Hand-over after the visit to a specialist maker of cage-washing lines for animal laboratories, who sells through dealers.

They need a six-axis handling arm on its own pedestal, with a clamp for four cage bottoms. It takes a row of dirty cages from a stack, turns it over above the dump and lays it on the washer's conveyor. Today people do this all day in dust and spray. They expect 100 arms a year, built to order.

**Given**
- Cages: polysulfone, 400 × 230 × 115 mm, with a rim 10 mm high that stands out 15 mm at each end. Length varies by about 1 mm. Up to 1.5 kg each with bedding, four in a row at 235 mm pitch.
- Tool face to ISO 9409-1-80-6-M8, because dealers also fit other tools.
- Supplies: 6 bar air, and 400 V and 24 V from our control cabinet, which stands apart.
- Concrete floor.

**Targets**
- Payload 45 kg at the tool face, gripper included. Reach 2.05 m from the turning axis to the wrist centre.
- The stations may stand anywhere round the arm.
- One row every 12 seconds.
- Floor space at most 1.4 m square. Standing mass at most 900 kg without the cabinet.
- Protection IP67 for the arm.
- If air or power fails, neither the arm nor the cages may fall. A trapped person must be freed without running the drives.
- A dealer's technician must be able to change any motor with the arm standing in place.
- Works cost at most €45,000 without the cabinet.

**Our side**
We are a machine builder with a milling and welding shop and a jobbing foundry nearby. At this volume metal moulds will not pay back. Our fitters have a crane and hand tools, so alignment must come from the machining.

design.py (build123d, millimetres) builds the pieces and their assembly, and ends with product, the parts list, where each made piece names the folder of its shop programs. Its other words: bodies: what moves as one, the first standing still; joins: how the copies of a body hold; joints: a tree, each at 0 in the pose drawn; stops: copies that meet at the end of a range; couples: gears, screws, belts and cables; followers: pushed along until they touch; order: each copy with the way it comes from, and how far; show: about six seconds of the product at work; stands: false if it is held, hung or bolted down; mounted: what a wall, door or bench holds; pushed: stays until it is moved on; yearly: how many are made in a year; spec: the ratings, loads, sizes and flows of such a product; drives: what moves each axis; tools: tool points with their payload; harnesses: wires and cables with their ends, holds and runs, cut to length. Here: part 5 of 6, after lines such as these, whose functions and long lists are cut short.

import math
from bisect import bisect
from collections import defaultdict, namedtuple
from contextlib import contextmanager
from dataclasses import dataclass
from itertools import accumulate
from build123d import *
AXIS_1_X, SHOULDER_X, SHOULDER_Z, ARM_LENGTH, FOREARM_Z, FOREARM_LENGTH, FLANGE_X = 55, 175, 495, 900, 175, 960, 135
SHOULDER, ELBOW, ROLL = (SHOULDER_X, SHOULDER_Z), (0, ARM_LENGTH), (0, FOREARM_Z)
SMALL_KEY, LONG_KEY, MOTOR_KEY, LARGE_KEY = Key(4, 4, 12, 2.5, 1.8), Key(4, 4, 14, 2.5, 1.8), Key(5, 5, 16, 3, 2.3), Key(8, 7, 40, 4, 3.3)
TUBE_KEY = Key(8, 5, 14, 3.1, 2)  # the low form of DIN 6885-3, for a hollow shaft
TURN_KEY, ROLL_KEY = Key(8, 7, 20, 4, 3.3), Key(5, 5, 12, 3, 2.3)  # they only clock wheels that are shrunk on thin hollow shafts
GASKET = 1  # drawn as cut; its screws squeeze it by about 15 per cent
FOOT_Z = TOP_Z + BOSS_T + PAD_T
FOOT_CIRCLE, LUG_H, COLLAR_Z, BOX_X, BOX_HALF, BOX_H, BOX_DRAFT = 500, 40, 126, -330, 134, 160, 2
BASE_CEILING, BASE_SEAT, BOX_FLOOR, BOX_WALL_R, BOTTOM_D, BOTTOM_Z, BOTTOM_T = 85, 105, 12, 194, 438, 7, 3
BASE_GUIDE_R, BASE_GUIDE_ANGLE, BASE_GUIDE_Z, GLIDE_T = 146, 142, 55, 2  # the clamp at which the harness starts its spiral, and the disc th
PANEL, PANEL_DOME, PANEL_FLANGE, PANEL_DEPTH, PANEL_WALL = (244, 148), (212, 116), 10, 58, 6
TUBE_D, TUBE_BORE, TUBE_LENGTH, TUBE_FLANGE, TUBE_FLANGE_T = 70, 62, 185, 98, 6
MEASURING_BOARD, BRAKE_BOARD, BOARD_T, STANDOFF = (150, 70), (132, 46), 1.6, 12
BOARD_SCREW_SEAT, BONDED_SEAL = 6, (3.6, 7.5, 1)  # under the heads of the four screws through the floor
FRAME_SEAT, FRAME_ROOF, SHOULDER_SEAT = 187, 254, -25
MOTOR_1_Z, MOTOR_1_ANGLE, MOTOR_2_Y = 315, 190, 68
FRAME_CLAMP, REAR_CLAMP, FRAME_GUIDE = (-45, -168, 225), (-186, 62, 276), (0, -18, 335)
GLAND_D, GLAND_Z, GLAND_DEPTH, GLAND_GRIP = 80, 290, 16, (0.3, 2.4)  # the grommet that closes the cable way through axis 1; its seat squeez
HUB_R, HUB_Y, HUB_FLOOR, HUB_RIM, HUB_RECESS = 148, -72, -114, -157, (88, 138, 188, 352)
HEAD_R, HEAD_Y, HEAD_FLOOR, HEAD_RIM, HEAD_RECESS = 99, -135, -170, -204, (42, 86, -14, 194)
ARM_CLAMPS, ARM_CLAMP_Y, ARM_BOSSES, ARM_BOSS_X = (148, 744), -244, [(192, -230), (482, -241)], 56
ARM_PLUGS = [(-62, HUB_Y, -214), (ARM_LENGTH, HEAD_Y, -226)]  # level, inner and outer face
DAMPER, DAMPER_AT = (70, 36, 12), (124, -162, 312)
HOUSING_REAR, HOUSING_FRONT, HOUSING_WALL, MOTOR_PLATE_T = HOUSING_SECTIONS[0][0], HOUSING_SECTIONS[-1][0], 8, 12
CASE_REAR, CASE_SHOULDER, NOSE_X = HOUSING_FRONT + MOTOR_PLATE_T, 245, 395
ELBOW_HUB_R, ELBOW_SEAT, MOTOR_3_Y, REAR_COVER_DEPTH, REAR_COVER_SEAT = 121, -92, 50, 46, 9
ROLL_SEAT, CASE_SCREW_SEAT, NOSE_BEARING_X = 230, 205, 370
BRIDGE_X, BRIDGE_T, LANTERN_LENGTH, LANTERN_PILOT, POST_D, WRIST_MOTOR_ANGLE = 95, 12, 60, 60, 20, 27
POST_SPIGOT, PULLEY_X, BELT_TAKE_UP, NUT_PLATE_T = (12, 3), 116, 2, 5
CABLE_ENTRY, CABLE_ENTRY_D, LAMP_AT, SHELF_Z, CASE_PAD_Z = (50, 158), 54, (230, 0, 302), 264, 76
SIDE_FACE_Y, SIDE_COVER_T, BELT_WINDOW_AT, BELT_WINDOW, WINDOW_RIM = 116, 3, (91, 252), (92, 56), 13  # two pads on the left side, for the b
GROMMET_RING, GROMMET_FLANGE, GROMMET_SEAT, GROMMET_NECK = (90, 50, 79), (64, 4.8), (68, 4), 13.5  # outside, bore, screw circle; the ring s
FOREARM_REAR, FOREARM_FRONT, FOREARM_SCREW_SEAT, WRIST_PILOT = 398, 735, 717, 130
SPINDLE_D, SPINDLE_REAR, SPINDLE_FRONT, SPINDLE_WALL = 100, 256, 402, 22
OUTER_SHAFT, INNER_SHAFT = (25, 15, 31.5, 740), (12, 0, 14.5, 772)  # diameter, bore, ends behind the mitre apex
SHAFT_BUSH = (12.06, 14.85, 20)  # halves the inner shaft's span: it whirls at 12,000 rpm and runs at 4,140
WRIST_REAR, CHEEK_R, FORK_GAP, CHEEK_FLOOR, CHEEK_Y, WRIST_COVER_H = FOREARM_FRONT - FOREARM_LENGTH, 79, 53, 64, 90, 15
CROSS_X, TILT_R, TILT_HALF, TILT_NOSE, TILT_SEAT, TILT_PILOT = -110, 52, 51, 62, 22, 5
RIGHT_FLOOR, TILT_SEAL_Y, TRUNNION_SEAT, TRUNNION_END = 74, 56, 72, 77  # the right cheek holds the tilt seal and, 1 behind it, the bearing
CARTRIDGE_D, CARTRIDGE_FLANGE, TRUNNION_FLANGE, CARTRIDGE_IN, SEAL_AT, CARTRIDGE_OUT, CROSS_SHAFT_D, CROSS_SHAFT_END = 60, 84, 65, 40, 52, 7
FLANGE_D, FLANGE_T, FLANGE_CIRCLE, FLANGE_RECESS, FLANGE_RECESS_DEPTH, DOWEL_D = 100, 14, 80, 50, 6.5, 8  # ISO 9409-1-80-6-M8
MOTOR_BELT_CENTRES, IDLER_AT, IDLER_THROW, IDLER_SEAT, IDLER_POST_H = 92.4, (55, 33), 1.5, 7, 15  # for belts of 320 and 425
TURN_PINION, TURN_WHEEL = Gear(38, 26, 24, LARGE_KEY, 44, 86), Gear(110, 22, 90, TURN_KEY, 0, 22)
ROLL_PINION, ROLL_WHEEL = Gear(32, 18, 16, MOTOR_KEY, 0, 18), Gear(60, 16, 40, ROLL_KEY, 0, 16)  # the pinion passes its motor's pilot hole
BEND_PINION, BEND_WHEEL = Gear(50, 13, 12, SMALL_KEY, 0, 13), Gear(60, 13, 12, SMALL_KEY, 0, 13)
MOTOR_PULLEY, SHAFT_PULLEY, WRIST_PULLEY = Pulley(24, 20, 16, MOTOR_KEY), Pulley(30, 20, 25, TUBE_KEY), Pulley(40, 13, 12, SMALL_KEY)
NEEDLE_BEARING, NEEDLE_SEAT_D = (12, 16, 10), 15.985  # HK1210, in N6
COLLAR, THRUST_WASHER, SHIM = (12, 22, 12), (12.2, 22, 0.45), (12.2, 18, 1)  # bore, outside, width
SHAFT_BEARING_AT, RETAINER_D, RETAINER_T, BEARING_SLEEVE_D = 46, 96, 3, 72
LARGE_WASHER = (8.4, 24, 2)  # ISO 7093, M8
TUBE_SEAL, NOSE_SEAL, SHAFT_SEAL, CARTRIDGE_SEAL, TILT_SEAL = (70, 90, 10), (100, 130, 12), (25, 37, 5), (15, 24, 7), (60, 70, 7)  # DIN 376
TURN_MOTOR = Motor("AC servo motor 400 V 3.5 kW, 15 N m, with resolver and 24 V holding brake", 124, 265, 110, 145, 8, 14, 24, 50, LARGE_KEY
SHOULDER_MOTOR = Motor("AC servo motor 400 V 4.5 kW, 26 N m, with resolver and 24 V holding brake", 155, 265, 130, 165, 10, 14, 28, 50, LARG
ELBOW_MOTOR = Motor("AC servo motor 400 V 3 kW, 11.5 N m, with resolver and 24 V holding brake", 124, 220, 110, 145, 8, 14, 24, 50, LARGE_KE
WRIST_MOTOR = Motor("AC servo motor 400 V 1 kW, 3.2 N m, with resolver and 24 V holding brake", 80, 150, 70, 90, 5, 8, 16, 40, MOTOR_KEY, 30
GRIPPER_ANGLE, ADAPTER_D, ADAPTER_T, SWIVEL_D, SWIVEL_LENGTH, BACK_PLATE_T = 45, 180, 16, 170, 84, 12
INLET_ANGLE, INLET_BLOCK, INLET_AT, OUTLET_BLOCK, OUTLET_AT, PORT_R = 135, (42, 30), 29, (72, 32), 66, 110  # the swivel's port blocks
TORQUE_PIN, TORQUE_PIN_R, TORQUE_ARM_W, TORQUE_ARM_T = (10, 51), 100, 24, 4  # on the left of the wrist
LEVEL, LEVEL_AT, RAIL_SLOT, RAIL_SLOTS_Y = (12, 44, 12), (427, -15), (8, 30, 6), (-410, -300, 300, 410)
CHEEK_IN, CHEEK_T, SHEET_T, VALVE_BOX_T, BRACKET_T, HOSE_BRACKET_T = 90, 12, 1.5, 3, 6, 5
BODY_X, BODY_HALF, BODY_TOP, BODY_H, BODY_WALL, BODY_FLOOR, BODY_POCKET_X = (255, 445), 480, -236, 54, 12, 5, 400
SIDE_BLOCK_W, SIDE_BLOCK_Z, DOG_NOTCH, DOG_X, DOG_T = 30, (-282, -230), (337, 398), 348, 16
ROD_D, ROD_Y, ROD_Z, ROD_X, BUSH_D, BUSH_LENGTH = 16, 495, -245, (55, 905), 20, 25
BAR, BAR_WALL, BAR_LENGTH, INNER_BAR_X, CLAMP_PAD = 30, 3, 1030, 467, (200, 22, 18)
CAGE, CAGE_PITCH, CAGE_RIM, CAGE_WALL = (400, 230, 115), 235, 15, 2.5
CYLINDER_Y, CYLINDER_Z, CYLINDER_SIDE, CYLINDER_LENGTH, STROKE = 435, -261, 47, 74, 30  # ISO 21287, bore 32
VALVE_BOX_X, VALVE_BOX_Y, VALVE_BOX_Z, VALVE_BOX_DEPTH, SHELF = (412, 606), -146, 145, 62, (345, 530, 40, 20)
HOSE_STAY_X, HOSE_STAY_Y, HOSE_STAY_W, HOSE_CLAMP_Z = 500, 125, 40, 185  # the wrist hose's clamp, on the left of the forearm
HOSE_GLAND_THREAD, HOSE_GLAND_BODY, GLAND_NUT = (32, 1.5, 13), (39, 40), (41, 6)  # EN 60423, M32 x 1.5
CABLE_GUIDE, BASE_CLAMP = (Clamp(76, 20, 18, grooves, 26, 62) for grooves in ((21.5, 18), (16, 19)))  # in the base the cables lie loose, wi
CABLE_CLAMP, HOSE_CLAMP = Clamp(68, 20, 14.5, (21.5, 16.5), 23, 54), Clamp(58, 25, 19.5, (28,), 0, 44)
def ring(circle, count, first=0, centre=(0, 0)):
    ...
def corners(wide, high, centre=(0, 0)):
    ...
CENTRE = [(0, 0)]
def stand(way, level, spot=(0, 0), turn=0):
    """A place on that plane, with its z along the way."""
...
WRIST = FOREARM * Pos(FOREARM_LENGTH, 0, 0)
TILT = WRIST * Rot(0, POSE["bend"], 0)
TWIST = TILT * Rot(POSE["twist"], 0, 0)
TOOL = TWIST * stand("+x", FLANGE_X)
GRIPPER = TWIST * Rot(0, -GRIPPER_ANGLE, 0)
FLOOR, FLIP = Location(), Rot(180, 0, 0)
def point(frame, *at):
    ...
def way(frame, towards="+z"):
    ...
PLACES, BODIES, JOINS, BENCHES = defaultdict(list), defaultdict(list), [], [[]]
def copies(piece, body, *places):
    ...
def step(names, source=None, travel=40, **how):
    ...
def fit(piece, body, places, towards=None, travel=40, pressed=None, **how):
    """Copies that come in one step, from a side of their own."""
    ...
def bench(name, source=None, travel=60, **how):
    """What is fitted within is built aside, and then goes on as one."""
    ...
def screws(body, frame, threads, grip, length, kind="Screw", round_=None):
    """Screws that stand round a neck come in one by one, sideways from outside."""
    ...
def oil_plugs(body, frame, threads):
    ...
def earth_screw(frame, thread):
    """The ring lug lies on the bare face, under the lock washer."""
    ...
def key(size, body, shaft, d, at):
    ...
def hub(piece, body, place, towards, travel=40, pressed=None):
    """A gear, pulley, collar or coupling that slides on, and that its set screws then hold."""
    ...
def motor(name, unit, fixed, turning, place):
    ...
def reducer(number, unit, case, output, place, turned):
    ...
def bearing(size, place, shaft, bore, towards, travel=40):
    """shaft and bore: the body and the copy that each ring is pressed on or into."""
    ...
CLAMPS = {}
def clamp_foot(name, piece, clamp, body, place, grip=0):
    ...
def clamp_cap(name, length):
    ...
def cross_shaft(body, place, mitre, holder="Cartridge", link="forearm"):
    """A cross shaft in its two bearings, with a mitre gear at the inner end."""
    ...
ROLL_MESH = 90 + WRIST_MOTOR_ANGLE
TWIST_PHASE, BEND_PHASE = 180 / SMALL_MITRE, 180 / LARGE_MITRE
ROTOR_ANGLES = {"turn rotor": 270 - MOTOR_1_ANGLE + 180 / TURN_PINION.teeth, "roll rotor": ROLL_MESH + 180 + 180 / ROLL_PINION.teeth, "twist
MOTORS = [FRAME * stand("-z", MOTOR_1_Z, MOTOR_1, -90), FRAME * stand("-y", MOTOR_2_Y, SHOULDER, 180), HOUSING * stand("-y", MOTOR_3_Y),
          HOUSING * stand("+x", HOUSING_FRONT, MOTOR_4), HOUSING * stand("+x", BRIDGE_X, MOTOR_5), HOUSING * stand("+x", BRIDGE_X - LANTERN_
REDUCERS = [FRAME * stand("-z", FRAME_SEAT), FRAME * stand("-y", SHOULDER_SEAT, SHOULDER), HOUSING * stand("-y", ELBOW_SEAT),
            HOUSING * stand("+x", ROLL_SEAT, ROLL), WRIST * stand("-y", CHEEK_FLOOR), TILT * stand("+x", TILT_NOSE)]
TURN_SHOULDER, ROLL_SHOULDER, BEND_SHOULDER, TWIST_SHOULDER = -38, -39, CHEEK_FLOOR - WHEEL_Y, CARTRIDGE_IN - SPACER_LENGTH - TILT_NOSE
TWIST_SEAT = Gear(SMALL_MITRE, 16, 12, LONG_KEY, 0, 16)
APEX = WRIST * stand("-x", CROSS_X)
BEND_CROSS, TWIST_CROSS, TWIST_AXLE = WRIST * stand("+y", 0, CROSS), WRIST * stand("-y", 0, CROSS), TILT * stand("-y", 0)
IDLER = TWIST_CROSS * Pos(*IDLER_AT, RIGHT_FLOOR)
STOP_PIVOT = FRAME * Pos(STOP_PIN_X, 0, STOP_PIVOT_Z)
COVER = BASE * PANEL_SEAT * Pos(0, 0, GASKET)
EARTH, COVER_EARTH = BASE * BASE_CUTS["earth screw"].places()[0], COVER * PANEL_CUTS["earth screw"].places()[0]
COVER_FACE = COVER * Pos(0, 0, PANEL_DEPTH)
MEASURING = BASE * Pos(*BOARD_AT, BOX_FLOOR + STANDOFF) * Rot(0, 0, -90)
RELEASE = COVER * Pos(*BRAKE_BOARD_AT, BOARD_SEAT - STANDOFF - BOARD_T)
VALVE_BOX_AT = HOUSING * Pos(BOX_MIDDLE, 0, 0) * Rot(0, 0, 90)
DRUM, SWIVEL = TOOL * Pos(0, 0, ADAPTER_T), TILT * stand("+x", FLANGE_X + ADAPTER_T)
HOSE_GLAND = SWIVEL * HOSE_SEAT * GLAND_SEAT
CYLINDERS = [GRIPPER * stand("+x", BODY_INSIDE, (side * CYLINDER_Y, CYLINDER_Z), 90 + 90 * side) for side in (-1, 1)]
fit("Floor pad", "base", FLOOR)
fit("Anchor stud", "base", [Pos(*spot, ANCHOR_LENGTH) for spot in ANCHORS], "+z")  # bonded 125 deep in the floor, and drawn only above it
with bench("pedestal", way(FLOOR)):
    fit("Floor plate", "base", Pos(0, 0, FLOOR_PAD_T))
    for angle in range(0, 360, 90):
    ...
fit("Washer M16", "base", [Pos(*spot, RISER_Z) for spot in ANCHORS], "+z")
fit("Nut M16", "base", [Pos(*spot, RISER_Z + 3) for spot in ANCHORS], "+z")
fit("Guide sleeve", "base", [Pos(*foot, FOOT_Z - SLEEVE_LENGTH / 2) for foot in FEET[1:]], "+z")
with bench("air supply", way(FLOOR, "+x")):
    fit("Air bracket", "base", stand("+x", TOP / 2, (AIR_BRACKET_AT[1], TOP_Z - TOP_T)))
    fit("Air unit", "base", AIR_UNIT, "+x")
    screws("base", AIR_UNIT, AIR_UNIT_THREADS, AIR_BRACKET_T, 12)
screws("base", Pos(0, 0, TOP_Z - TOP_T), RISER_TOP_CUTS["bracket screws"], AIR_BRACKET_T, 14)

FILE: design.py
with bench("robot", way(FLOOR)):
    # Axis 1
    fit("Frame", "frame", FRAME)
    fit("Cable tube seal", "frame", FRAME * Pos(0, 0, FRAME_ROOF + TUBE_SEAL[2]) * FLIP, "+z", 140, pressed="Frame-1")
    with bench("reducer 1", way(REDUCERS[0]), 130):
        turn_input = REDUCERS[0] * Rot(0, 0, -MOTOR_1_ANGLE)
        step(reducer(1, REDUCER_1, "frame", "base", REDUCERS[0], BASE * stand("-z", FRAME_SEAT)) + copies("Reducer 1 input", "turn input", turn_input))
        key(TURN_KEY, "turn input", turn_input, TURN_WHEEL.bore, TURN_SHOULDER - TURN_WHEEL.length / 2)
        fit("Turn wheel", "turn input", turn_input * Pos(0, 0, TURN_SHOULDER - TURN_WHEEL.length), "-z", pressed="Reducer 1 input-1")
    screws("frame", FRAME, FRAME_CUTS["reducer 1 screws"], REDUCER_1.flange[1], 40)
    fit("Stop pin", "stop pin", STOP_PIVOT, "-z", 60)
    fit("Dowel 16x70", "frame", FRAME * FRAME_CUTS["stop pivot"].places(-FRAME_CUTS["stop pivot"].depth)[0], "+z", 70, pressed="Frame-1")
    fit("Set screw M6x10", "frame", FRAME * stand("-z", PIVOT_SCREW_Z, PIVOT_SCREW_AT), "+z", 45)
    fit("Base", "base", BASE, "-z", 80)
    screws("base", PLACES["Reducer 1 output"][0], output_cuts(REDUCER_1)["threads"], BASE_SEAT - BASE_CEILING, 40)
    fit("Cable tube O-ring", "base", BASE * Pos(0, 0, BASE_CEILING + 0.8), "-z", 100)
    fit("Cable tube", "base", BASE * Pos(0, 0, BASE_CEILING), "-z", 300)
    screws("base", BASE, BASE_CUTS["cable tube screws"], TUBE_FLANGE_T, 14)
    fit("Taper plug", "base", BASE * BASE_CUTS["drain plug"].places(-1)[0], "+z", 12)
    fit("Stop buffer", "base", BASE * BASE_CUTS["buffer"].places()[0], "+z", 15)
    fit("Calibration cap", "base", BASE * BASE_CUTS["calibration pin"].places()[0], "+z", 15)
    with bench("motor 1", way(MOTORS[0], "-z"), 110):
        rotor = motor("Turn motor", TURN_MOTOR, "frame", "turn rotor", MOTORS[0])
        fit("Turn pinion", "turn rotor", rotor * Pos(0, 0, 7 + TURN_PINION.length) * FLIP, "-z", 60, pressed="Turn motor rotor-1")
        fit("Motor O-ring", "frame", MOTORS[0] * Pos(0, 0, 1.2), "+z", 100)
    screws("frame", FRAME, FRAME_CUTS["motor 1 screws"], TURN_MOTOR.flange, 25)
    for port in ("turn oil level", "turn oil filler"):
        oil_plugs("frame", FRAME, FRAME_CUTS[port])

    # Axis 2
    step(reducer(2, REDUCER_2, "frame", "lower arm", REDUCERS[1], ARM * stand("-y", SHOULDER_SEAT)), way(REDUCERS[1]), 130)
    screws("frame", FRAME, FRAME_CUTS["reducer 2 screws"], REDUCER_2.flange[1], 45)
    with bench("motor 2", way(MOTORS[1], "-z"), 140):
        rotor = motor("Shoulder motor", SHOULDER_MOTOR, "frame", "shoulder rotor", MOTORS[1])
        hub("Reducer 2 input", "shoulder rotor", rotor, "+z", 60)
        fit("Shoulder O-ring", "frame", MOTORS[1] * Pos(0, 0, 1.2), "+z", 130)
    screws("frame", FRAME, FRAME_CUTS["motor 2 screws"], SHOULDER_MOTOR.flange, 25)
    oil_plugs("frame", FRAME, FRAME_CUTS["shoulder oil plugs"])
    fit("Cable guard", "frame", FRAME * Location(Plane((GUARD_X, MOTOR_2_Y, 0), (0, 0, 1), (0, 1, 0))), "+z")
    screws("frame", FRAME, FRAME_CUTS["guard screws"], 3, 12)
    with bench("lower arm", way(ARM, "-y")):
        fit("Lower arm", "lower arm", ARM)
        for z, *_ in ARM_PLUGS:
            oil_plugs("lower arm", ARM, ARM_CUTS[f"oil plug at {z}"])
        for name, stop in STOPS.items():
            for k, seat in enumerate(damper_seats(stop)):
                fit(f"{name} damper", "lower arm", ARM * seat, "+z", 15)
                screws("lower arm", ARM, ARM_CUTS[f"{name} damper screws {k}"], 4, 12, "Button screw")
        screws("lower arm", ARM, ARM_CUTS["calibration screw"], 0, 12, "Button screw")
    screws("lower arm", PLACES["Reducer 2 output"][0], output_cuts(REDUCER_2)["threads"], HUB_Y - 4 - HUB_FLOOR, 55)
    fit("Damper", "lower arm", ARM * stand("+x", DAMPER_AT[0] + 8, DAMPER_AT[1:], 90), "+z")
    screws("lower arm", ARM, ARM_CUTS["damper screws"], 4, 12)
    fit("Hole plug", "lower arm", [ARM * stand("-y", outer, (0, z)) for z, _, outer in ARM_PLUGS], "+z", pressed="Lower arm-1")

    # Axis 3
    with bench("elbow", way(HOUSING, "+y")):
        fit("Elbow housing", "elbow housing", HOUSING)
        step(reducer(3, REDUCER_3, "elbow housing", "lower arm", REDUCERS[2], ARM * stand("-y", ELBOW_SEAT, ELBOW)), way(REDUCERS[2]), 100)
        screws("elbow housing", HOUSING, HOUSING_CUTS["reducer screws"], REDUCER_3.flange[1], 35)
        oil_plugs("elbow housing", HOUSING, HOUSING_CUTS["oil plugs"])
        fit("Grommet", "elbow housing", HOUSING * HOUSING_CUTS["cable entry"].places()[0], "+z", pressed="Elbow housing-1")
        fit("Grommet ring", "elbow housing", HOUSING * stand("-y", SIDE_FACE_Y + SIDE_COVER_T), "-z")
        screws("elbow housing", HOUSING, HOUSING_CUTS["grommet screws"], SIDE_COVER_T, 12, "Button screw")
    screws("lower arm", PLACES["Reducer 3 output"][0], output_cuts(REDUCER_3)["threads"], HEAD_Y - 4 - HEAD_FLOOR, 45)
    with bench("motor 3", way(MOTORS[2], "-z"), 180):
        rotor = motor("Elbow motor", ELBOW_MOTOR, "elbow housing", "elbow rotor", MOTORS[2])
        hub("Reducer 3 input", "elbow rotor", rotor, "+z", 60)
        fit("Motor O-ring", "elbow housing", MOTORS[2] * Pos(0, 0, 1.2), "+z", 170)
    screws("elbow housing", HOUSING, HOUSING_CUTS["motor screws"], ELBOW_MOTOR.flange, 25)

    with bench("upper arm", way(HOUSING, "+x"), 300):
        # Axis 4
        fit("Gear case", "elbow housing", HOUSING)
        spindle = FOREARM * stand("+x", 0)
        bearing("61820", spindle * Pos(0, 0, NOSE_BEARING_X), ("forearm", "Forearm spindle-1"), ("elbow housing", "Gear case-1"), "+z")
        with bench("spindle", way(spindle, "-z"), 250):  # a sleeve backs the inner ring up from the front
            fit("Forearm spindle", "forearm", spindle)
            fit("Shaft seal", "forearm", spindle * Pos(0, 0, SPINDLE_FRONT) * FLIP, "-z", pressed="Forearm spindle-1")
        fit("Nose seal", "elbow housing", spindle * Pos(0, 0, NOSE_X) * FLIP, "-z", pressed="Gear case-1")
        fit("Forearm tube", "forearm", FOREARM, "+x")
        screws("forearm", FOREARM, FOREARM_CUTS["spindle screws"], SPINDLE_WALL, 35)
        roll_input = REDUCERS[3] * Rot(0, 0, ROLL_MESH)
        step(reducer(4, REDUCER_4, "elbow housing", "forearm", REDUCERS[3], spindle * Pos(0, 0, ROLL_SEAT)) + copies("Reducer 4 input", "roll input", roll_input), way(spindle, "-z"), 110)
        screws("elbow housing", HOUSING, GEAR_CASE_CUTS["reducer screws"], -REDUCER_4.flange[0], 25)
        screws("forearm", spindle, SPINDLE_CUTS["reducer screws"], REDUCER_4.grip, 70)
        key(ROLL_KEY, "roll input", roll_input, ROLL_WHEEL.bore, ROLL_SHOULDER - ROLL_WHEEL.length / 2)
        fit("Roll wheel", "roll input", roll_input * Pos(0, 0, ROLL_SHOULDER - ROLL_WHEEL.length), "-z", pressed="Reducer 4 input-1")

        # Axes 5 and 6
        with bench("wrist", way(WRIST, "+x"), 680):
            fit("Wrist housing", "forearm", WRIST)
            with bench("drive shafts", way(APEX), 120):
                outer, inner = APEX * Rot(0, 0, BEND_PHASE), APEX * Rot(0, 0, TWIST_PHASE)
                fit("Outer shaft", "bend shaft", outer)
                bush = fit("Shaft bush", "bend shaft", outer * Pos(0, 0, SHAFT_MIDDLE - SHAFT_BUSH[2] / 2), "-z", 370)[0]
                JOINS.append([bush, "Outer shaft-1", "glue"])  # a mandrel holds it in line while retaining compound is injected; the tube is then packed with grease
                fit("Needle bearing", "bend shaft", outer * Pos(0, 0, OUTER_SHAFT[2]), "-z", pressed="Outer shaft-1")
                fit("Needle bearing", "bend shaft", outer * Pos(0, 0, OUTER_SHAFT[3] - NEEDLE_BEARING[2]), "+z", pressed="Outer shaft-1")
                JOINS.append([fit("Circlip", "bend shaft", outer * Pos(0, 0, CIRCLIP_AT), "-z")[0], "Outer shaft-1", "snap"])
                fit("Bearing retainer", "forearm", WRIST * stand("-x", RETAINER_X), "-z")
                bearing("6305", outer * Pos(0, 0, SHAFT_BEARING_AT), ("bend shaft", "Outer shaft-1"), ("forearm", "Bearing sleeve-1"), "-z")
                fit("Bearing sleeve", "forearm", APEX, "-z")
                key(TUBE_KEY, "bend shaft", outer, OUTER_SHAFT[0], SHAFT_MITRE_KEY)
                hub("Shaft mitre gear", "bend shaft", outer, "-z")
                with bench("inner shaft", way(inner, "-z"), 760):
                    fit("Inner shaft", "twist shaft", inner)
                    key(LONG_KEY, "twist shaft", inner, INNER_SHAFT[0], MITRE_KEY)
                    hub("Small mitre gear", "twist shaft", inner, "-z")
                    fit("Thrust washer", "twist shaft", inner * Pos(0, 0, MITRES["Small mitre gear"].back), "+z", 750)
            screws("forearm", WRIST, WRIST_CUTS["retainer screws"], 2 * RETAINER_T, 18)
            with bench("tilt body", way(TILT, "+x"), 150):
                fit("Tilt body", "tilt body", TILT)
                with bench("reducer 6", way(REDUCERS[5])):
                    twist_input = REDUCERS[5] * Rot(0, 0, TWIST_PHASE)
                    step(reducer(6, REDUCER_6, "tilt body", "gripper", REDUCERS[5], TWIST * stand("+x", TILT_NOSE)) + copies("Reducer 6 input", "twist input", twist_input))
                    key(LONG_KEY, "twist input", twist_input, TWIST_SEAT.bore, TWIST_SHOULDER - TWIST_SEAT.length / 2)
                    hub("Small mitre gear", "twist input", twist_input * Pos(0, 0, -TILT_NOSE), "-z")
                fit("Torque arm", "tilt body", REDUCERS[5] * Pos(0, 0, REDUCER_6.flange[1]), "+z")
                screws("tilt body", TILT, TILT_CUTS["reducer 6 screws"], REDUCER_6.flange[1] + TORQUE_ARM_T, 60)
                with bench("tool flange", way(TOOL)):
                    fit("Tool flange", "gripper", TOOL)
                    fit("Dowel 8x16", "gripper", TOOL * Pos(*OUTPUT_DOWEL[0], -FLANGE_T - OUTPUT_DOWEL_DEPTH), "-z", pressed="Tool flange-1")
                    fit("Dowel 8x16", "gripper", TOOL * Pos(*FLANGE_DOWEL[0], -8), "+z", pressed="Tool flange-1")
                screws("gripper", PLACES["Reducer 6 output"][0], output_cuts(REDUCER_6)["threads"], FLANGE_T - FLANGE_RECESS_DEPTH, 18)
                for port, *_ in GREASE_PORTS:
                    fit("Taper plug", "tilt body", TILT * TILT_CUTS[port].places(-1.5)[0], "+z", 12)
            bend_input = REDUCERS[4] * Rot(0, 0, 180 / BEND_WHEEL.teeth)
            step(reducer(5, REDUCER_5, "forearm", "tilt body", REDUCERS[4], TILT * stand("-y", CHEEK_FLOOR)) + copies("Reducer 5 input", "bend input", bend_input), way(WRIST, "+y"), 80)
            screws("forearm", WRIST, WRIST_CUTS["reducer screws"], -REDUCER_5.flange[0], 18)
            screws("tilt body", TILT, TILT_CUTS["reducer 5 screws"], REDUCER_5.grip, 60)
            key(SMALL_KEY, "bend input", bend_input, BEND_WHEEL.bore, BEND_SHOULDER - BEND_WHEEL.length / 2)
            shaft = cross_shaft("bend cross shaft", BEND_CROSS, "Large mitre gear")
            screws("forearm", WRIST, WRIST_CUTS["left cartridge screws"], CARTRIDGE_OUT - CHEEK_FLOOR, 14)
            fit("Bend wheel", "bend input", bend_input * Pos(0, 0, BEND_SHOULDER - BEND_WHEEL.length), "-z", pressed="Reducer 5 input-1")
            fit("Bend pinion", "bend cross shaft", BEND_CROSS * Pos(0, 0, WHEEL_Y), "+z", pressed=shaft)
            cross_shaft("twist cross shaft", TWIST_CROSS, "Small mitre gear")
            screws("forearm", WRIST, WRIST_CUTS["right cartridge screws"], CARTRIDGE_OUT - CHEEK_FLOOR, 14)
            hub("Wrist pulley", "twist cross shaft", TWIST_CROSS * Pos(0, 0, WHEEL_Y), "+z")
            fit("Tilt seal", "forearm", TWIST_AXLE * Pos(0, 0, TILT_SEAL_Y + TILT_SEAL[2]) * FLIP, "-z", pressed="Wrist housing-1")  # its lip faces the wash water in the fork
            cross_shaft("twist axle", TWIST_AXLE, "Small mitre gear", "Trunnion", "tilt body")
            screws("tilt body", TILT, TILT_CUTS["trunnion screws"], TRUNNION_SEAT - CARTRIDGE_IN, 40)
            hub("Wrist pulley", "twist axle", TWIST_AXLE * Pos(0, 0, WHEEL_Y + WRIST_PULLEY.width) * FLIP, "-z")  # the two flanges guide the belt from opposite sides
            fit("Idler post", "forearm", IDLER, "+z")
            bearing("6201", IDLER * Pos(0, 0, IDLER_SEAT), ("forearm", "Idler post-1"), ("idler", None), "+z")
            screws("forearm", WRIST, WRIST_CUTS["idler screw"], IDLER_POST_H, 25)
            fit("Wrist belt", "forearm", TWIST_CROSS * Pos(0, 0, WHEEL_Y + 2.5), in_place="wound")
            for side in (1, -1):
                face = WRIST * stand("+y" if side > 0 else "-y", side * CHEEK_Y)
                fit("Wrist gasket", "forearm", face, "+z")
                fit("Wrist cover", "forearm", face * Pos(0, 0, GASKET), "+z")
                screws("forearm", WRIST, WRIST_CUTS[f"{'left' if side > 0 else 'right'} cover screws"], GASKET + WRIST_COVER_SEAT, 12)
                oil_plugs("forearm", face * Pos(0, 0, GASKET), WRIST_COVER_CUTS["plugs"])
            for port in ("oil plug", "drain plug"):  # flush, under the adapter's way
                fit("Taper plug", "forearm", WRIST * WRIST_CUTS[port].places()[0], "+z", 12)
        screws("forearm", WRIST, WRIST_CUTS["tube screws"], FOREARM_FRONT - FOREARM_SCREW_SEAT, 35, round_=CENTRE[0])

        # The three wrist motors
        along = HOUSING * stand("+x", 0)
        motor_plate, bridge = along * Pos(0, 0, HOUSING_FRONT), along * Pos(0, 0, BRIDGE_X)
        fit("Dowel 8x28", "elbow housing", [motor_plate * Pos(*spot, -8) for spot in CASE_DOWELS], "-z", pressed="Gear case-1")
        with bench("motor plate", way(along, "-z"), 110):  # a thin sleeve guides the seal's lip over key seat and groove
            fit("Motor plate", "elbow housing", motor_plate)
            fit("Shaft seal", "elbow housing", motor_plate * Pos(*ROLL, MOTOR_PLATE_T), "+z", pressed="Motor plate-1")
        bearing("61905", motor_plate * Pos(*ROLL), ("bend shaft", "Outer shaft-1"), ("elbow housing", None), "-z", 90)
        JOINS.append([fit("Circlip", "bend shaft", outer * Pos(0, 0, REAR_CIRCLIP_AT), "+z", 80)[0], "Outer shaft-1", "snap"])
        with bench("motor 4", way(along, "-z")):
            rotor = motor("Wrist motor", WRIST_MOTOR, "elbow housing", "roll rotor", MOTORS[3])
            fit("Roll pinion", "roll rotor", rotor * Pos(0, 0, WRIST_MOTOR.key_at - ROLL_PINION.length / 2), "+z", pressed="Wrist motor rotor-1")
            fit("Roll O-ring", "elbow housing", MOTORS[3] * Pos(0, 0, 0.8), "+z", 50)
        screws("elbow housing", motor_plate, MOTOR_PLATE_CUTS["motor screws"], WRIST_MOTOR.flange, 18)
        key(TUBE_KEY, "bend shaft", outer, OUTER_SHAFT[0], PULLEY_KEY)
        hub("Shaft pulley", "bend shaft", outer * Pos(0, 0, FOREARM_LENGTH + CROSS_X - PULLEY_X) * FLIP, "-z", 70)  # its flange is in front, and the motor pulley's behind: the belt climbs neither
        rear_washer = inner * Pos(0, 0, OUTER_SHAFT[3] + 0.05)  # the collar sets the inner shaft's end play
        fit("Thrust washer", "twist shaft", rear_washer, "+z")
        hub("Shaft collar", "twist shaft", rear_washer * Pos(0, 0, THRUST_WASHER[2]), "+z")
        key(LONG_KEY, "twist shaft", inner, INNER_SHAFT[0], COUPLING_KEY)
        fit("Bridge post", "elbow housing", [bridge * Pos(*spot, BRIDGE_T) for spot in BRIDGE_POSTS], "-z")
        fit("Motor belt", "elbow housing", MOTORS[4] * Pos(0, 0, PULLEY_X - BRIDGE_X + 2.5) * Rot(0, 0, 270 - WRIST_MOTOR_ANGLE), "-z", 70)
        with bench("motor 5", way(along, "-z"), 80):  # it enters the slack belt, and is then drawn out along its slots with a spring balance
            rotor = motor("Wrist motor", WRIST_MOTOR, "elbow housing", "bend rotor", MOTORS[4])
            hub("Motor pulley", "bend rotor", rotor * Pos(0, 0, PULLEY_X - BRIDGE_X + MOTOR_PULLEY.width) * FLIP, "-z")
            fit("Motor bridge", "elbow housing", bridge, "+z", 50)
            nut_plate = MOTORS[4] * Pos(0, 0, BRIDGE_T)
            fit("Nut plate", "elbow housing", nut_plate, "+z")
            screws("elbow housing", nut_plate, NUT_PLATE_CUTS["screws"], WRIST_MOTOR.flange + BRIDGE_T, 25)
        screws("elbow housing", motor_plate, MOTOR_PLATE_CUTS["post screws"], HOUSING_FRONT - BRIDGE_X, 70)
        hub("Coupling", "twist shaft", MOTORS[5] * Rot(0, 0, ROTOR_ANGLES["twist shaft"]) * Pos(0, 0, 20), "-z")
        fit("Motor lantern", "elbow housing", MOTORS[5], "-z", 60)
        with bench("motor 6", way(along, "-z"), 80):
            motor("Wrist motor", WRIST_MOTOR, "elbow housing", "twist shaft", MOTORS[5])
        screws("elbow housing", bridge, BRIDGE_CUTS["motor 6 screws"], LANTERN_LENGTH + WRIST_MOTOR.flange, 80)
        for port in ("oil plug", "drain plug"):
            oil_plugs("elbow housing", HOUSING, GEAR_CASE_CUTS[port])
    screws("elbow housing", HOUSING, HOUSING_CUTS["case screws"], CASE_SCREW_SEAT - HOUSING_FRONT, 70, round_=ROLL)

    # Valve, lamp, boards, and the clamps that take the harness
    fit("Valve shelf", "elbow housing", HOUSING * Pos(0, 0, SHELF_Z), "+z")
    screws("elbow housing", HOUSING, GEAR_CASE_CUTS["shelf screws"], SHELF[3], 30)
    with bench("valve box", way(HOUSING), 160):
        fit("Valve box", "elbow housing", VALVE_BOX_AT)
        fit("Valve terminal", "elbow housing", HOUSING, "-z", 130)
        screws("elbow housing", HOUSING, VALVE_THREADS, VALVE_BOX_T, 10, "Button screw")
    screws("elbow housing", HOUSING * Pos(0, 0, SHELF_Z), SHELF_CUTS["box screws"], VALVE_BOX_T, 12, "Button screw")
    fit("Hose stay", "elbow housing", HOUSING * Pos(HOSE_STAY_X, 0, 0) * Rot(0, 0, 90), "+z", 160)
    screws("elbow housing", HOUSING * Pos(0, 0, SHELF_Z), SHELF_CUTS["stay screws"], VALVE_BOX_T + HOSE_BRACKET_T, 18)
    fit("Lamp", "elbow housing", HOUSING * Pos(*LAMP_AT), "+z")
    fit("Elbow bracket", "elbow housing", HOUSING, "-z")
    screws("elbow housing", HOUSING, GEAR_CASE_CUTS["bracket screws"], BRACKET_T, 14)
    with bench("measuring board", path=[way(BASE, (0, 0, 20)), way(BASE, (-120, 0, 0))]):
        posts = Cut("tap", "+z", 0, corners(MEASURING_BOARD[0] - 10, MEASURING_BOARD[1] - 10), 3, 0)
        fit("Measuring board", "base", MEASURING)
        fit("Standoff", "base", [MEASURING * place for place in posts.places(-STANDOFF)], "-z")
        screws("base", MEASURING, posts, BOARD_T, 6)
    fit("Bonded seal", "base", [BASE * stand("-z", BOARD_SCREW_SEAT, spot) for spot in BOARD_POSTS], "+z", 12)
    screws("base", BASE, Cut("tap", "-z", BOX_FLOOR, BOARD_POSTS, 3, 0), BOX_FLOOR - BOARD_SCREW_SEAT + BONDED_SEAL[2], 12)
    clamp_foot("base", "Base clamp", BASE_CLAMP, "base", BASE * Rot(0, 0, BASE_GUIDE_ANGLE) * stand("-z", BASE_GUIDE_Z, (BASE_GUIDE_R, 0), 180))
    fit("Axis grommet", "frame", FRAME * Pos(0, 0, GLAND_Z) * Rot(0, 0, 180), pressed="Frame-1", path=[way(FRAME, (0, 0, GLAND_DEPTH + 6)), way(FRAME, (0, 110, 0))])
    clamp_foot("guide", "Cable guide", CABLE_GUIDE, "frame", FRAME * stand("+y", FRAME_GUIDE[1], FRAME_GUIDE[::2], 180))
    clamp_foot("rear", "Cable clamp", CABLE_CLAMP, "frame", FRAME * stand("+y", REAR_CLAMP[1], REAR_CLAMP[::2], 90))
    clamp_foot("side", "Cable clamp", CABLE_CLAMP, "frame", FRAME * stand("-y", FRAME_CLAMP[1], FRAME_CLAMP[::2], -90))
    for name, z in zip(("low", "high"), ARM_CLAMPS):
        clamp_foot(name, "Cable clamp", CABLE_CLAMP, "lower arm", ARM * stand("-y", ARM_CLAMP_Y, (0, z)))
    clamp_foot("elbow", "Cable clamp", CABLE_CLAMP, "elbow housing", HOUSING * stand("+x", ELBOW_CLAMP[0], (0, ELBOW_CLAMP[1]), -90))
    for name in ("base", "guide", "rear", "side", "low", "high", "elbow"):
        clamp_cap(name, {"base": 45, "guide": 45, "elbow": 35}.get(name, 40))
    earth_screw(BASE, BASE_CUTS["earth screw"])
    fit("Connector gasket", "base", BASE * PANEL_SEAT, "+z")
    with bench("connector cover", way(COVER)):
        fit("Connector cover", "base", COVER)
        fit("Power socket", "base", COVER_FACE, "+z")
        screws("base", COVER, PANEL_CUTS["power socket screws"], 4, 10)
        earth_screw(COVER, PANEL_CUTS["earth screw"])
        for piece, spot in zip(("Serial socket", "Signal socket"), SIGNAL_SOCKETS):
            fit(piece, "base", COVER_FACE * Pos(*spot), "+z")
        fit("Air inlet", "base", COVER_FACE * Pos(*AIR_INLET_AT), "+z")
        step([copies("Button plunger", f"button {k}", COVER_FACE * Pos(*spot))[0] for k, spot in enumerate(BUTTON_SPOTS, 1)], way(COVER_FACE))
        fit("Button membrane", "base", COVER_FACE, "+z")
        fit("Button guard", "base", COVER_FACE * Pos(0, 0, GASKET), "+z")
        screws("base", COVER, PANEL_CUTS["guard screws"], GASKET + BUTTON_GUARD_T, 16)
        fit("Stud standoff", "base", [COVER * place for place in PANEL_CUTS["standoffs"].places()], "+z")
        fit("Brake board", "base", RELEASE, "-z", 60)
        screws("base", COVER, Cut("tap", "-z", BOARD_SEAT - STANDOFF, BRAKE_POSTS, 3, 0), BOARD_T, 6)
    screws("base", BASE, BASE_CUTS["panel screws"], GASKET + PANEL_FLANGE, 20)
    fit("Bottom gasket", "base", BASE * Pos(0, 0, BOTTOM_Z - GASKET), "-z")
    with bench("bottom plate", way(BASE, "-z")):
        fit("Bottom plate", "base", BASE * Pos(0, 0, BOTTOM_Z - GASKET - BOTTOM_T))
        JOINS.append([fit("Glide disc", "base", BASE * Pos(0, 0, BOTTOM_Z - GASKET), "+z")[0], "Bottom plate-1", "rests"])  # the base's rim and feet keep it in place
    screws("base", BASE, BASE_CUTS["bottom plate screws"], GASKET + BOTTOM_T, 12, "Button screw")
    fit("Belt gasket", "elbow housing", HOUSING * stand("-y", SIDE_FACE_Y + GASKET), "-z")
    fit("Belt cover", "elbow housing", HOUSING * stand("-y", SIDE_FACE_Y + GASKET + SIDE_COVER_T), "-z")
    screws("elbow housing", HOUSING, HOUSING_CUTS["belt cover screws"], GASKET + SIDE_COVER_T, 12, "Button screw")
    fit("Rear gasket", "elbow housing", along * Pos(0, 0, HOUSING_REAR - GASKET), "-z")
    fit("Rear cover", "elbow housing", HOUSING * Pos(HOUSING_REAR - GASKET, 0, 0), "-x", 60)
    screws("elbow housing", HOUSING, HOUSING_CUTS["cover screws"], GASKET + REAR_COVER_SEAT, 20)
for foot in FEET:
    fit("Washer M16", "base", Pos(*foot, FOOT_Z + LUG_H), "+z")
    fit("Screw M16x90", "base", Pos(*foot, FOOT_Z + LUG_H + 3), "+z", 95)

# Gripper
CAGE_ROW = [(k - 1.5) * CAGE_PITCH for k in range(4)]

with bench("gripper", way(TOOL)):
    fit("Gripper body", "gripper", GRIPPER)
    fit("Bar block", "gripper", [GRIPPER * stand("+x", BODY_X[1], spot) for spot in BAR_SCREWS], "+z")
    inner_bar, outer_bar = GRIPPER * Pos(INNER_BAR_X, 0, ROD_Z), GRIPPER * Pos(ROD_X[1] + BAR_WALL, 0, ROD_Z) * Rot(0, 0, 180)
    for side, cylinder in zip((-1, 1), CYLINDERS):
        block = GRIPPER * Pos(0, side * ROD_Y, 0)
        with bench(f"side block {side}", way(GRIPPER, (0, side, 0))):
            name = fit("Side block", "gripper", block)[0]
            for face, level in zip(("-x", "+x"), BODY_X):
                fit("Rod bush", "gripper", block * stand(face, level, (0, ROD_Z)) * Pos(0, 0, -BUSH_LENGTH), "+z", pressed=name)
        screws("gripper", GRIPPER, GRIPPER_BODY_CUTS[f"block screws {'+y' if side > 0 else '-y'}"], SIDE_BLOCK_W, 40)
        parts = step(copies("Cylinder body", "gripper", cylinder) + copies("Cylinder rod", "jaw", cylinder) + copies("Cylinder switch", "gripper", cylinder), way(GRIPPER), 60)
        JOINS.append([parts[2], parts[0], "glue"])  # the switch, once it is set to the stroke
        screws("gripper", cylinder, CYLINDER_THREADS, BODY_WALL, 20)
        fit("Check valve", "gripper", cylinder * PORT_THREAD.places()[0] * Rot(0, 0, 90 + 90 * side), "+z")
    fit("Inner bar", "gripper", inner_bar, "+x")
    screws("gripper", GRIPPER, GRIPPER_BODY_CUTS["bar screws"], BAR_BLOCK[2] + BAR_WALL, 40)
    for side in (-1, 1):
        dog = GRIPPER * Pos(DOG_X + DOG_T / 2, side * ROD_Y, ROD_Z) * Rot(0, 0, 90 - 90 * side) * stand("+x", -DOG_T / 2)
        name = fit("Drive dog", "jaw", dog, "+y", 60)[0]
        screws("jaw", CYLINDERS[side > 0], PISTON_THREAD, DOG_T, 25, "Button screw")
        rod = fit("Side rod", "jaw", GRIPPER * stand("+x", 0, (side * ROD_Y, ROD_Z)), "+z", 480)[0]
        JOINS.append([fit("Dowel 5x32", "jaw", dog * stand("+y", DOG_SIZE[3] - 33, (0, DOG_T / 2)), "+z", pressed=name)[0], rod, "press"])
    fit("Air manifold", "gripper", GRIPPER * stand("-x", BODY_X[0], MANIFOLD_AT), "+z")
    screws("gripper", GRIPPER, GRIPPER_BODY_CUTS["manifold screws"], 50, 60)
    with bench("neck", way(GRIPPER)):
        back_plate = DRUM * Pos(0, 0, SWIVEL_LENGTH)
        step(copies("Swivel shaft", "gripper", DRUM) + copies("Swivel ring", "tilt body", SWIVEL))
        for hole in ("adapter dowel", "plate dowel"):
            fit("Dowel 8x16", "gripper", DRUM * SWIVEL_SHAFT_CUTS[hole].places(-8)[0], "+z", pressed="Swivel shaft-1")
        fit("Adapter", "gripper", TOOL, "-z", 60)
        screws("gripper", DRUM, SWIVEL_SHAFT_CUTS["adapter screws"], ADAPTER_T + 3, 35)
        fit("Back plate", "gripper", back_plate, "+z")
        screws("gripper", DRUM, SWIVEL_SHAFT_CUTS["plate screws"], BACK_PLATE_T, 30)
        for side, towards, edge in ((-1, "-y", "-x"), (1, "+y", "+x")):
            fit("Gripper cheek", "gripper", GRIPPER * Pos(0, side * CHEEK_MIDDLE, 0), towards)
            screws("gripper", back_plate, BACK_PLATE_CUTS[f"cheek screws {edge}"], CHEEK_T, 20)
    for cheek in PLACES["Gripper cheek"]:
        screws("gripper", cheek, CHEEK_CUTS["body screws"], BODY_H, 65)
    tie_mount = PLACES["Gripper cheek"][0] * CHEEK_CUTS["tie mount"].places()[0]
    fit("Tie mount", "gripper", tie_mount, "+z")
    screws("gripper", PLACES["Gripper cheek"][0], CHEEK_CUTS["tie mount"], 3, 10, "Button screw")
    JOINS.append([fit("Spirit level", "gripper", GRIPPER * Pos(*LEVEL_AT, BODY_TOP), "+z")[0], "Gripper body-1", "glue"])
fit("Screw M8x20", "gripper", [TOOL * place for place in TOOL_FLANGE_CUTS["tool screws"].places(ADAPTER_T - 8)],  # through back plate and swivel, while the gripper hangs on pilot and dowel
    path=[way(TOOL, (0, 0, SWIVEL_LENGTH + BACK_PLATE_T + 45)), way(TOOL, (0, 200, 0))])
for spot, washer in zip(CHEEK_STAYS, (LARGE_WASHER[2], 0)):
    stay = GRIPPER * stand("+y", 0, spot)
    fit("Cheek stay", "gripper", stay, "+x", 200)
    for thread in CHEEK_STAY_CUTS.values():
        if washer:
            fit("Large washer", "gripper", stay * thread.places(CHEEK_T)[0], "+z")
        screws("gripper", stay, thread, CHEEK_T + washer, 30, "Button screw")
fit("Hood", "gripper", GRIPPER, path=[way(DRUM, (0, 130, 0))])
for face in HOOD_FACES:
    screws("gripper", GRIPPER * face, Cut("tap", "+z", 0, ring(2 * CHEEK_MIDDLE, 2, 90), 4, 0), SHEET_T, 10, "Button screw")
fit("Gripper lid", "gripper", [GRIPPER * Pos(0, -LID_Y, BODY_TOP + SHEET_T) * FLIP, GRIPPER * Pos(0, LID_Y, BODY_TOP)], path=[way(GRIPPER, move) for move in ((0, 0, 20), (220, 0, 0))])
screws("gripper", GRIPPER, GRIPPER_BODY_CUTS["lid screws"], SHEET_T, 10, "Button screw")
fit("Hose bracket", "tilt body", SWIVEL * HOSE_SEAT, "+z")
screws("tilt body", SWIVEL, SWIVEL_RING_CUTS["bracket screws"], HOSE_BRACKET_T, 14)
fit("Hose gland", "tilt body", HOSE_GLAND, "+z", 20)
fit("Gland nut", "tilt body", HOSE_GLAND * Pos(0, 0, -HOSE_BRACKET_T) * FLIP, "+z", 12)
clamp_foot("box", "Hose clamp", HOSE_CLAMP, "elbow housing", HOUSING * stand("+y", HOSE_STAY_Y, (HOSE_STAY_X, HOSE_CLAMP_Z), 90))
clamp_cap("box", 45)
JOINS += [[pad, "Inner bar-1", "glue"] for pad in fit("Clamp pad", "gripper", [inner_bar * stand("+x", BAR_WALL, (y, 0)) for y in CAGE_ROW], "+z")]
CAGE_MIDDLE = (INNER_BAR_X + BAR_WALL + ROD_X[1]) / 2
fit("Cage", "gripper", [GRIPPER * Pos(CAGE_MIDDLE, y, ROD_Z - BAR / 2 + BAR_WALL) for y in CAGE_ROW], "+x")
with bench("outer bar", way(GRIPPER, "+x")):
    fit("Outer bar", "jaw", outer_bar)
    JOINS += [[pad, "Outer bar-1", "glue"] for pad in fit("Clamp pad", "jaw", [outer_bar * stand("+x", BAR_WALL, (y, 0)) for y in CAGE_ROW], "+z")]
for rod in PLACES["Side rod"]:
    screws("jaw", rod, SIDE_ROD_CUTS["bar screw"], BAR_WALL, 16, "Button screw")

# ---------------------------------------------------------------- wiring
# The cabinet is left out; it fuses every rail, and its stop button drops the drive contactors and RELEASE, so that the brakes close.
#   Drives, 400 V:   six amplifiers > power socket > red harness > motors; 10, 20, 8.5 and 3 x 2.3 A, at peak 21, 40, 20 and 3 x 5.4 A
#   Power socket:    pins 1 to 12 are its 40 A contacts, 13 to 28 of 16 A, and 29 and 30 the frame's earth terminals, for base and cover
#   Brakes, 24 V:    4 A > power socket > brake board (RELEASE, or a button; a fuse for each branch) > red harness > six brakes and the lamp
#   Logic, 24 V:     0.5 A and RS-485 > serial socket > measuring board > black harness > six resolvers, in pairs under a screen that the board earths
#   Gripper, 24 V:   0.5 A > signal socket > black harness > valve coils; the two jaw switches answer through the swivel and the wrist conduit
#   Air, 6 bar:      air unit > inlet > blue hose > valve > wrist conduit > swivel > manifold > cylinders, through a check valve in each closing port
#   Without power:   a battery of 24 V, 3 Ah in the cabinet feeds the buttons, but not RELEASE; resistors lie across the idle motors 2 to 6
POWER, SIGNAL = 1, -1  # the groove that each harness takes in the clamps
# Axis 1 winds and unwinds a wide spiral on the glide disc, of fine wires in an open braid and of loose cables: 170 degrees a metre each way, and 145.
BASE_COILS = {POWER: [(-30, 128, 32), (64, 112, 24), (122, 38, 22), (120, -50, 22), (62, -114, 22), (-20, -128, 22), (-86, -102, 22), (-106, -42, 24), (-60, 9, 40), (-4, 9, 98), (2, -16, 180)],
              SIGNAL: [(-40, 150, 34), (68, 136, 26), (142, 52, 24), (142, -56, 24), (74, -134, 24), (-22, -150, 24), (-104, -116, 24), (-128, -30, 25), (-66, 33, 34), (8, 18, 82), (18, -3, 172)]}
GUIDE_ARCH, FRAME_BOW = [(-12, 12, 392), (-52, 72, 388), (-104, 88, 314)], [(-236, 24, 270), (-204, -80, 252), (-134, -156, 232)]
SHOULDER_LOOP, ELBOW_LOOP = [(50, -215, 241), (130, -252, 328), (152, -259, 480)], [(18, -262, 802), (72, -254, 858), (145, -215, 878), (208, -150, 852), (230, -70, 802)]
ARM_RUN = [(9, -260, 190), (20, -260, 230), (27, -260, 275), (29, -260, 320), (28, -261, 365), (20, -262, 410), (0, -262, 468), (-34, -263, 538), (-57, -263, 606), (-42, -261, 672)]
WINDING = {"low": (45, 105, 175, 245, 305, 355, 400, 420, 415, 390)}  # degrees by which the two bundles have turned round each other at each point after that clamp
WRAPPED = (2, 6)  # the points of the arm run between which a spiral wrap guards the black harness, where it winds over the red one
ENTRY_BOW = [(232, 100, 24), (160, 186, 84), (76, 184, 142)]
NOSE_ARCH, WRIST_HOSE = [(332, 15, 316), (340, 105, 280), (385, 142, 212)], 1290
WRIST_LOOP = [(610, 152, 172), (709, 160, 100), (765, 152, 1), (761, 113, -114), (711, 17, -142), (686, -83, -31), (719, -142, 71), (780, -183, 159), (851, -205, 221), (919, -205, 254)]
MOTOR_SOCKETS = [[place * mouth for mouth in motor_sockets(unit)] for place, unit in zip(MOTORS, (TURN_MOTOR, SHOULDER_MOTOR, ELBOW_MOTOR, *3 * [WRIST_MOTOR]))]
MOTOR_CASES = ["Turn motor case-1", "Shoulder motor case-1", "Elbow motor case-1", "Wrist motor case-1", "Wrist motor case-2", "Wrist motor case-3"]
AXES, PHASES = range(1, 7), {"U": "brown", "V": "black", "W": "grey", "PE": "green-yellow"}
MOTOR_AMPS, MOTOR_WIRES = (10, 20, 8.5, *3 * [2.3]), ("1.5 mm2 PTFE", "4 mm2 PTFE", "1.5 mm2 PTFE", *3 * ["0.5 mm2"])
MOTOR_PLUGS = ("M17 6", "M23 6", "M17 6", *3 * ["Mini-Fit 2x3"])
COLOURS = ("brown", "blue", "white", "black", "green", "yellow")


def end(on, by, place, **more):
    return {"on": on, "by": by, "at": point(place), "out": way(place), "row": way(place, "+x"), **more}


def behind_cover(spot):
    return COVER_FACE * Pos(*spot, -10) * FLIP


def led(frame, *points):
    return [point(frame, *at) for at in points]


def breakout(frame, at, along):
    return {"at": point(frame, *at), "along": way(frame, along)}


def grooves(side, *names):
    return {name: {"by": foot, **breakout(place, (side * clamp.apart / 2, 0, clamp.height), "+y")} for name in names for _, clamp, _, place, foot in [CLAMPS[name]]}


def strand(side, start, stop, points):
    """The way of one harness between two clamps, beside the line that the two share."""
    first, last = (Vector(way(CLAMPS.get(name, CLAMPS[start])[3], "+x")) for name in (start, stop))
    line, route = [Vector(at) for at in points], []
    for k, (at, turn) in enumerate(zip(line, WINDING.get(start, [0] * len(line)))):
        aside = (first * (len(line) - k) + last * (k + 1)).normalized() * side * CABLE_CLAMP.apart / 2
        route.append(list(at + aside.rotate(Axis((0, 0, 0), line[max(k - 1, 0)] - line[min(k + 1, len(line) - 1)]), turn)))
    return route


def wrap_ends():
    route = strand(SIGNAL, "low", "high", led(ARM, *ARM_RUN))
    return {name: {"at": route[k], "along": list((Vector(route[k + 1]) - Vector(route[k - 1])).normalized())} for name, k in zip(("wrap foot", "wrap head"), WRAPPED)}


def trunk(side, cover, coil, lengths):
    """The runs from clamp to clamp, on which the two harnesses lie side by side across the joints, and wind round each other between them."""
    yield {"via": ["base", coil, *led(BASE, *BASE_COILS[side]), "gland"], **({"cover": "braid"} if side == POWER else {})}
    yield {"via": ["gland", 52, "guide"], "cover": "sleeve"}
    stations = ("guide", "rear", "side", "low", "high", "elbow", "entry")
    ways = (led(FRAME, *GUIDE_ARCH), led(FRAME, *FRAME_BOW), led(FRAME, *SHOULDER_LOOP), led(ARM, *ARM_RUN), led(ARM, *ELBOW_LOOP), led(HOUSING, *ENTRY_BOW))
    for start, stop, points, length in zip(stations, stations[1:], ways, lengths):
        route, (foot, head) = strand(side, start, stop, points), WRAPPED
        if start not in WINDING:
            yield {"via": [start, length, *route, stop], "cover": cover}
        elif side == POWER:
            yield {"via": [start, length, *route, stop], "cover": cover, "dressed": True}
        else:
            yield {"via": [start, length[0], *route[:foot], "wrap foot"], "cover": cover}
            yield {"via": ["wrap foot", length[1], *route[foot + 1:head], "wrap head"], "cover": "spiral"}
            yield {"via": ["wrap head", length[2], *route[head + 1:], stop], "cover": cover}


def cable(kind, start, stop, nets, amps=0.1, first_pin=1):
    cores = [[net, str(first_pin + k), str(1 + k), *(("grey drain wire", 0) if net == "SCREEN" else (COLOURS[k], amps))] for k, net in enumerate(nets)]
    return {"kind": kind, "from": start, "to": stop, "cores": cores}


def hose(start, stop, colour="black", d=6):
    return {"kind": f"{colour} PU hose", "d": d, "from": start, "to": stop}


def motor_branches(side, lengths):
    k = int(side == SIGNAL)
    ways = (led(FRAME, (-22 + 22 * k, 4, 400), (-76 + 26 * k, 76, 448), (-150 + 36 * k, 128, 510)), led(FRAME, (-13 + 30 * k, 30, 405), (-13 + 30 * k, 140, 465 - 22 * k), (-34 + 36 * k, 262, 505 - 34 * k)),
            led(HOUSING, (262, 110, -12 + 20 * k), (205, 226, -18 + 34 * k)),
            led(HOUSING, (-58, 66, 186 + 8 * k), (-96 - 8 * k, 40, 224 + 14 * k), (-84 - 6 * k, -16, 238 + 30 * k), (-40, -42, 239 + 36 * k)),
            led(HOUSING, (-64, 72, 180 + 12 * k), (-100, 62, 218 + 28 * k)), led(HOUSING, (-80, 62, 152 + 28 * k), (-138, 46, 156 + 34 * k)))
    return [{"via": [start, length, *points, f"motor {axis}"], **({"cover": "red conduit 10" if axis <= 3 else "ties"} if side == POWER else {})}
            for axis, start, points, length in zip(AXES, ("guide", "guide", "elbow", *3 * ["motors"]), ways, lengths)]


def arm_holds(side):
    return {**grooves(side, "base", "guide", "rear", "side", "low", "high", "elbow"), "motors": breakout(HOUSING, (-14, 56, 160 - 11 * side), "-x"),
            "gland": {"by": "Axis grommet-1", **breakout(PLACES["Axis grommet"][0], (side * BASE_CLAMP.apart / 2, 0, 2 - GLAND_DEPTH / 2), "+z")},  # the bundles are potted in both grommets
            "entry": {"by": "Grommet-1", **breakout(PLACES["Grommet"][0], (0, side * CABLE_CLAMP.apart / 2, -GROMMET_NECK / 2), "-z")}}


VALVE_Y, INLET, OUTLET = VALVE[4] - 12, SWIVEL * INLET_FACE, DRUM * Pos(-OUTLET_BLOCK[0] / 2, PORT_R, OUTLET_AT)
HARNESSES = [
    {"name": "Power", "after": CLAMPS["elbow"][4],
     "ends": {"socket": end("Power socket-1", "ferrule", behind_cover(POWER_SOCKET_AT),
                            pins={str(k + 1): point(behind_cover(POWER_SOCKET_AT), 13 * (k // 4 - 3.5), 7 * (k % 4 - 1.5), 0) for k in range(30)}),
              "earth": end("Screw M5x10-1", "ring M5", EARTH * stand("-x", 0), row=way(EARTH)), "cover": end("Screw M5x10-2", "ring M5", COVER_EARTH * stand("-x", 0), row=way(COVER_EARTH)),
              "feed": {"board": "Brake board-1", "ref": "J1"}, "brakes": {"board": "Brake board-1", "ref": "J2"},
              "lamp": end("Lamp-1", "lead", HOUSING * Pos(*LAMP_AT) * stand("+y", 12, (0, 14))),
              **{f"motor {axis}": end(MOTOR_CASES[axis - 1], MOTOR_PLUGS[axis - 1], MOTOR_SOCKETS[axis - 1][0], keyed="by length and label") for axis in AXES}},
     "holds": {**arm_holds(POWER), "fork": breakout(BASE, (-270, 24, 62), "+x")},
     "runs": [["socket", 125, "fork", 190, "base"], ["feed", 130, "fork"], ["brakes", 105, "fork"], ["earth", 200, *led(BASE, (-212, 60, 96), (-262, 84, 84), (-296, 50, 70)), "fork"],
              ["cover", 165, *led(BASE, (-354, -36, 42), (-326, 2, 48)), "fork"],
              ["entry", 92, "motors"], *trunk(POWER, "red conduit 16", 1050, (330, 420, 578, 637, 610, 440)), *motor_branches(POWER, (355, 435, 340, 280, 175, 190)),
              {"via": ["elbow", 460, *led(HOUSING, (275, 70, 30), (268, 108, 170), (244, 84, 296)), "lamp"], "cover": "grey sleeve"}],
     "wires": [*([phase + str(axis) * (phase != "PE"), f"socket.{4 * axis - 3 + k}", f"motor {axis}.{k + 1}", f"{MOTOR_WIRES[axis - 1]} flex 600 V {colour}", MOTOR_AMPS[axis - 1] * (phase != "PE")]
                 for axis in AXES for k, (phase, colour) in enumerate(PHASES.items())),
               *([net, f"brakes.{axis + 7 * k}", f"motor {axis}.{5 + k}", f"AWG24 PTFE flex 600 V {COLOURS[k]}", 0.7 if axis <= 3 else 0.3] for axis in AXES for k, net in enumerate((f"BRAKE{axis}", "0V"))),
               *([net, f"brakes.{7 + 7 * k}", f"lamp.{1 + k}", f"AWG24 PTFE flex 600 V {COLOURS[k]}", 0.05] for k, net in enumerate(("LAMP", "0V"))),
               *([net, f"socket.{25 + k}", f"feed.{1 + k}", f"0.75 mm2 PTFE flex 600 V {colour}", amps]
                 for k, (net, colour, amps) in enumerate((("+24V", "red", 3), ("RELEASE", "orange", 3), ("0V", "blue", 1.5), ("0V", "blue", 1.5)))),
               *(["PE", f"socket.{29 + k}", f"{lug}.1", "4 mm2 flex green-yellow"] for k, lug in enumerate(("earth", "cover")))]},
    {"name": "Signal", "after": CLAMPS["elbow"][4],
     "ends": {**{f"input {axis}": {"board": "Measuring board-1", "ref": f"J{axis}", "keyed": "by label"} for axis in AXES},
              **{f"motor {axis}": end(MOTOR_CASES[axis - 1], "M12 8" if axis <= 3 else "Micro-Fit 2x4", MOTOR_SOCKETS[axis - 1][1], keyed="by length and label") for axis in AXES},
              "socket": end("Signal socket-1", "solder", behind_cover(SIGNAL_SOCKETS[1]), pitch=1.5), "inlet": end("Air inlet-1", "fitting", behind_cover(AIR_INLET_AT)),
              "air": end("Valve terminal-1", "fitting", HOUSING * stand("-x", VALVE[0], (-130, 264))),
              **{name: end("Valve terminal-1", "M12 4", HOUSING * stand("-z", VALVE[2], (x, VALVE_Y)), keyed="by length") for name, x in (("coils", 490), ("switches", 560))}},
     "holds": {**arm_holds(SIGNAL), **wrap_ends(), "fork": breakout(BASE, (-250, -44, 62), (1, 0.6, -0.4))},
     "runs": [*([f"input {axis}", length, "base"] for axis, length in zip(AXES, (135, 145, 160, 175, 190, 210))),
              ["socket", 160, "fork", 200, "base"], ["inlet", 150, "fork"], ["entry", 92, "motors"],
              *trunk(SIGNAL, "sleeve", 1230, (340, 416, 538, (143, 213, 306), 600, 440)), *motor_branches(SIGNAL, (355, 405, 355, 295, 190, 195)),
              ["elbow", 610, *led(HOUSING, (290, 52, 20), (330, 0, 26), (285, -85, 70), (262, -114, 160), (300, -116, 255), (365, -124, 274)), "air"],
              ["elbow", 400, *led(HOUSING, (290, 40, 12), (350, -10, 12), (455, -70, 55)), "coils"],
              ["elbow", 480, *led(HOUSING, (295, 46, 4), (400, -20, 0), (520, -70, 45)), "switches"]],
     "cables": [*(cable("6x0.14 screened twisted pair robot cable", f"input {axis}", f"motor {axis}", ("EXC", "GND", *(f"{name}{axis}{end}" for name in ("SIN", "COS") for end in "PN"), "SCREEN"), 0.05) for axis in AXES),
                cable("4x0.25 grey robot cable", "socket", "coils", ("OPEN", "COMMON", "CLOSE", "PRESSURE")),
                cable("4x0.25 grey robot cable", "socket", "switches", ("SENSOR24V", "SENSOR0V", "LEFT", "RIGHT"), first_pin=5), hose("inlet", "air", "blue")]},
    {"name": "Serial line", "after": CLAMPS["elbow"][4],
     "ends": {"socket": end("Serial socket-1", "solder", behind_cover(SIGNAL_SOCKETS[0]), pitch=2), "board": {"board": "Measuring board-1", "ref": "J7"}},
     "runs": [["socket", 240, *led(BASE, (-318, -44, 108), (-300, -5, 124), (-304, 44, 100)), "board"]],
     "cables": [cable("4x0.25 screened twisted pair cable", "socket", "board", ("+24V", "GND", "A", "B", "SCREEN"), 0.5)]},
    {"name": "Wrist conduit", "after": CLAMPS["box"][4],
     "ends": {"valve": end("Valve terminal-1", "fitting", HOUSING * stand("-x", VALVE[0], (VALVE_Y, 256), 90), pitch=12),
              "valve plug": end("Valve terminal-1", "M8 4", HOUSING * stand("-x", VALVE[0], (VALVE_Y, 230))),
              "swivel": end("Swivel ring-1", "fitting", INLET * stand("+z", 0, (16, 2), 90), pitch=12), "swivel plug": end("Swivel ring-1", "M8 4", INLET * Pos(5.5, -7))},
     "holds": {**grooves(0, "box"), "tool": {"by": "Hose gland-1", **breakout(HOSE_GLAND, (0, 0, (HOSE_GLAND_BODY[1] - HOSE_GLAND_THREAD[2]) / 2), "-z")},
               "mouth": breakout(HOUSING, (352, -70, 288), (-0.3, 1, 0.5))},
     "runs": [["valve", 100, "mouth"], ["valve plug", 95, "mouth"],
              {"via": ["mouth", 420, *led(HOUSING, *NOSE_ARCH), "box", WRIST_HOSE, *led(HOUSING, *WRIST_LOOP), "tool"], "cover": "conduit 21"},
              ["tool", 225, *led(INLET, (60, -4, 52)), "swivel"], ["tool", 205, *led(INLET, (55, -16, 62)), "swivel plug"]],
     "cables": [hose("valve", "swivel"), hose("valve", "swivel"), cable("4x0.25 robot cable", "valve plug", "swivel plug", ("SENSOR24V", "SENSOR0V", "LEFT", "RIGHT"))]},
    {"name": "Gripper", "after": "Hood-1",
     "ends": {"swivel": end("Swivel shaft-1", "fitting", OUTLET * stand("-x", 0, (-22, 0), 90), pitch=12),
              "manifold": end("Air manifold-1", "fitting", GRIPPER * stand("+z", MANIFOLD_AT[1] + 18, (BODY_X[0] - 25, MANIFOLD_AT[0])), pitch=12),
              **{f"{name} plug": end("Swivel shaft-1", "M8 3", OUTLET * stand("-x", 0, (-8, z)), keyed="by label", fitted_in_place=True) for name, z in (("right", -7), ("left", 7))},
              **{name: end(f"Cylinder switch-{k + 1}", "lead", CYLINDERS[k] * stand("+x", CYLINDER_SIDE / 2 + 6, (13.5, 38))) for k, name in enumerate(("right", "left"))}},
     "holds": {"neck": breakout(GRIPPER, (196, -122, -100), "-z"), "tie": {"tie": "Tie mount-1", **breakout(tie_mount, (0, TIE_BRIDGE, 15.5), "-y")},
               "inside": breakout(GRIPPER, (BODY_INSIDE + 2, SWITCH_ENTRY[0], SWITCH_ENTRY[1] + 3), "+x")},
     "runs": [["swivel", 95, "neck"], ["right plug", 74, "neck"], ["left plug", 76, "neck"], {"via": ["neck", 60, "tie"], "cover": "spiral"}, ["tie", 130, "manifold"],
              {"via": ["tie", 470, *led(GRIPPER, (160, -150, -228), (115, -240, -245), (140, -345, -252), (205, -385, -254)), "inside"], "cover": "conduit 12"},
              ["inside", 95, *led(GRIPPER, (292, -365, -246), (315, -380, -246)), "right"],
              ["inside", 840, *led(GRIPPER, (305, -340, -246), (342, -150, -246), (342, 150, -246), (305, 340, -272)), "left"]],
     "cables": [hose("swivel", "manifold"), hose("swivel", "manifold"),
                *(cable("3x0.14 robot cable", f"{name} plug", name, ("SENSOR24V", "SENSOR0V", name.upper())) for name in ("right", "left"))]},
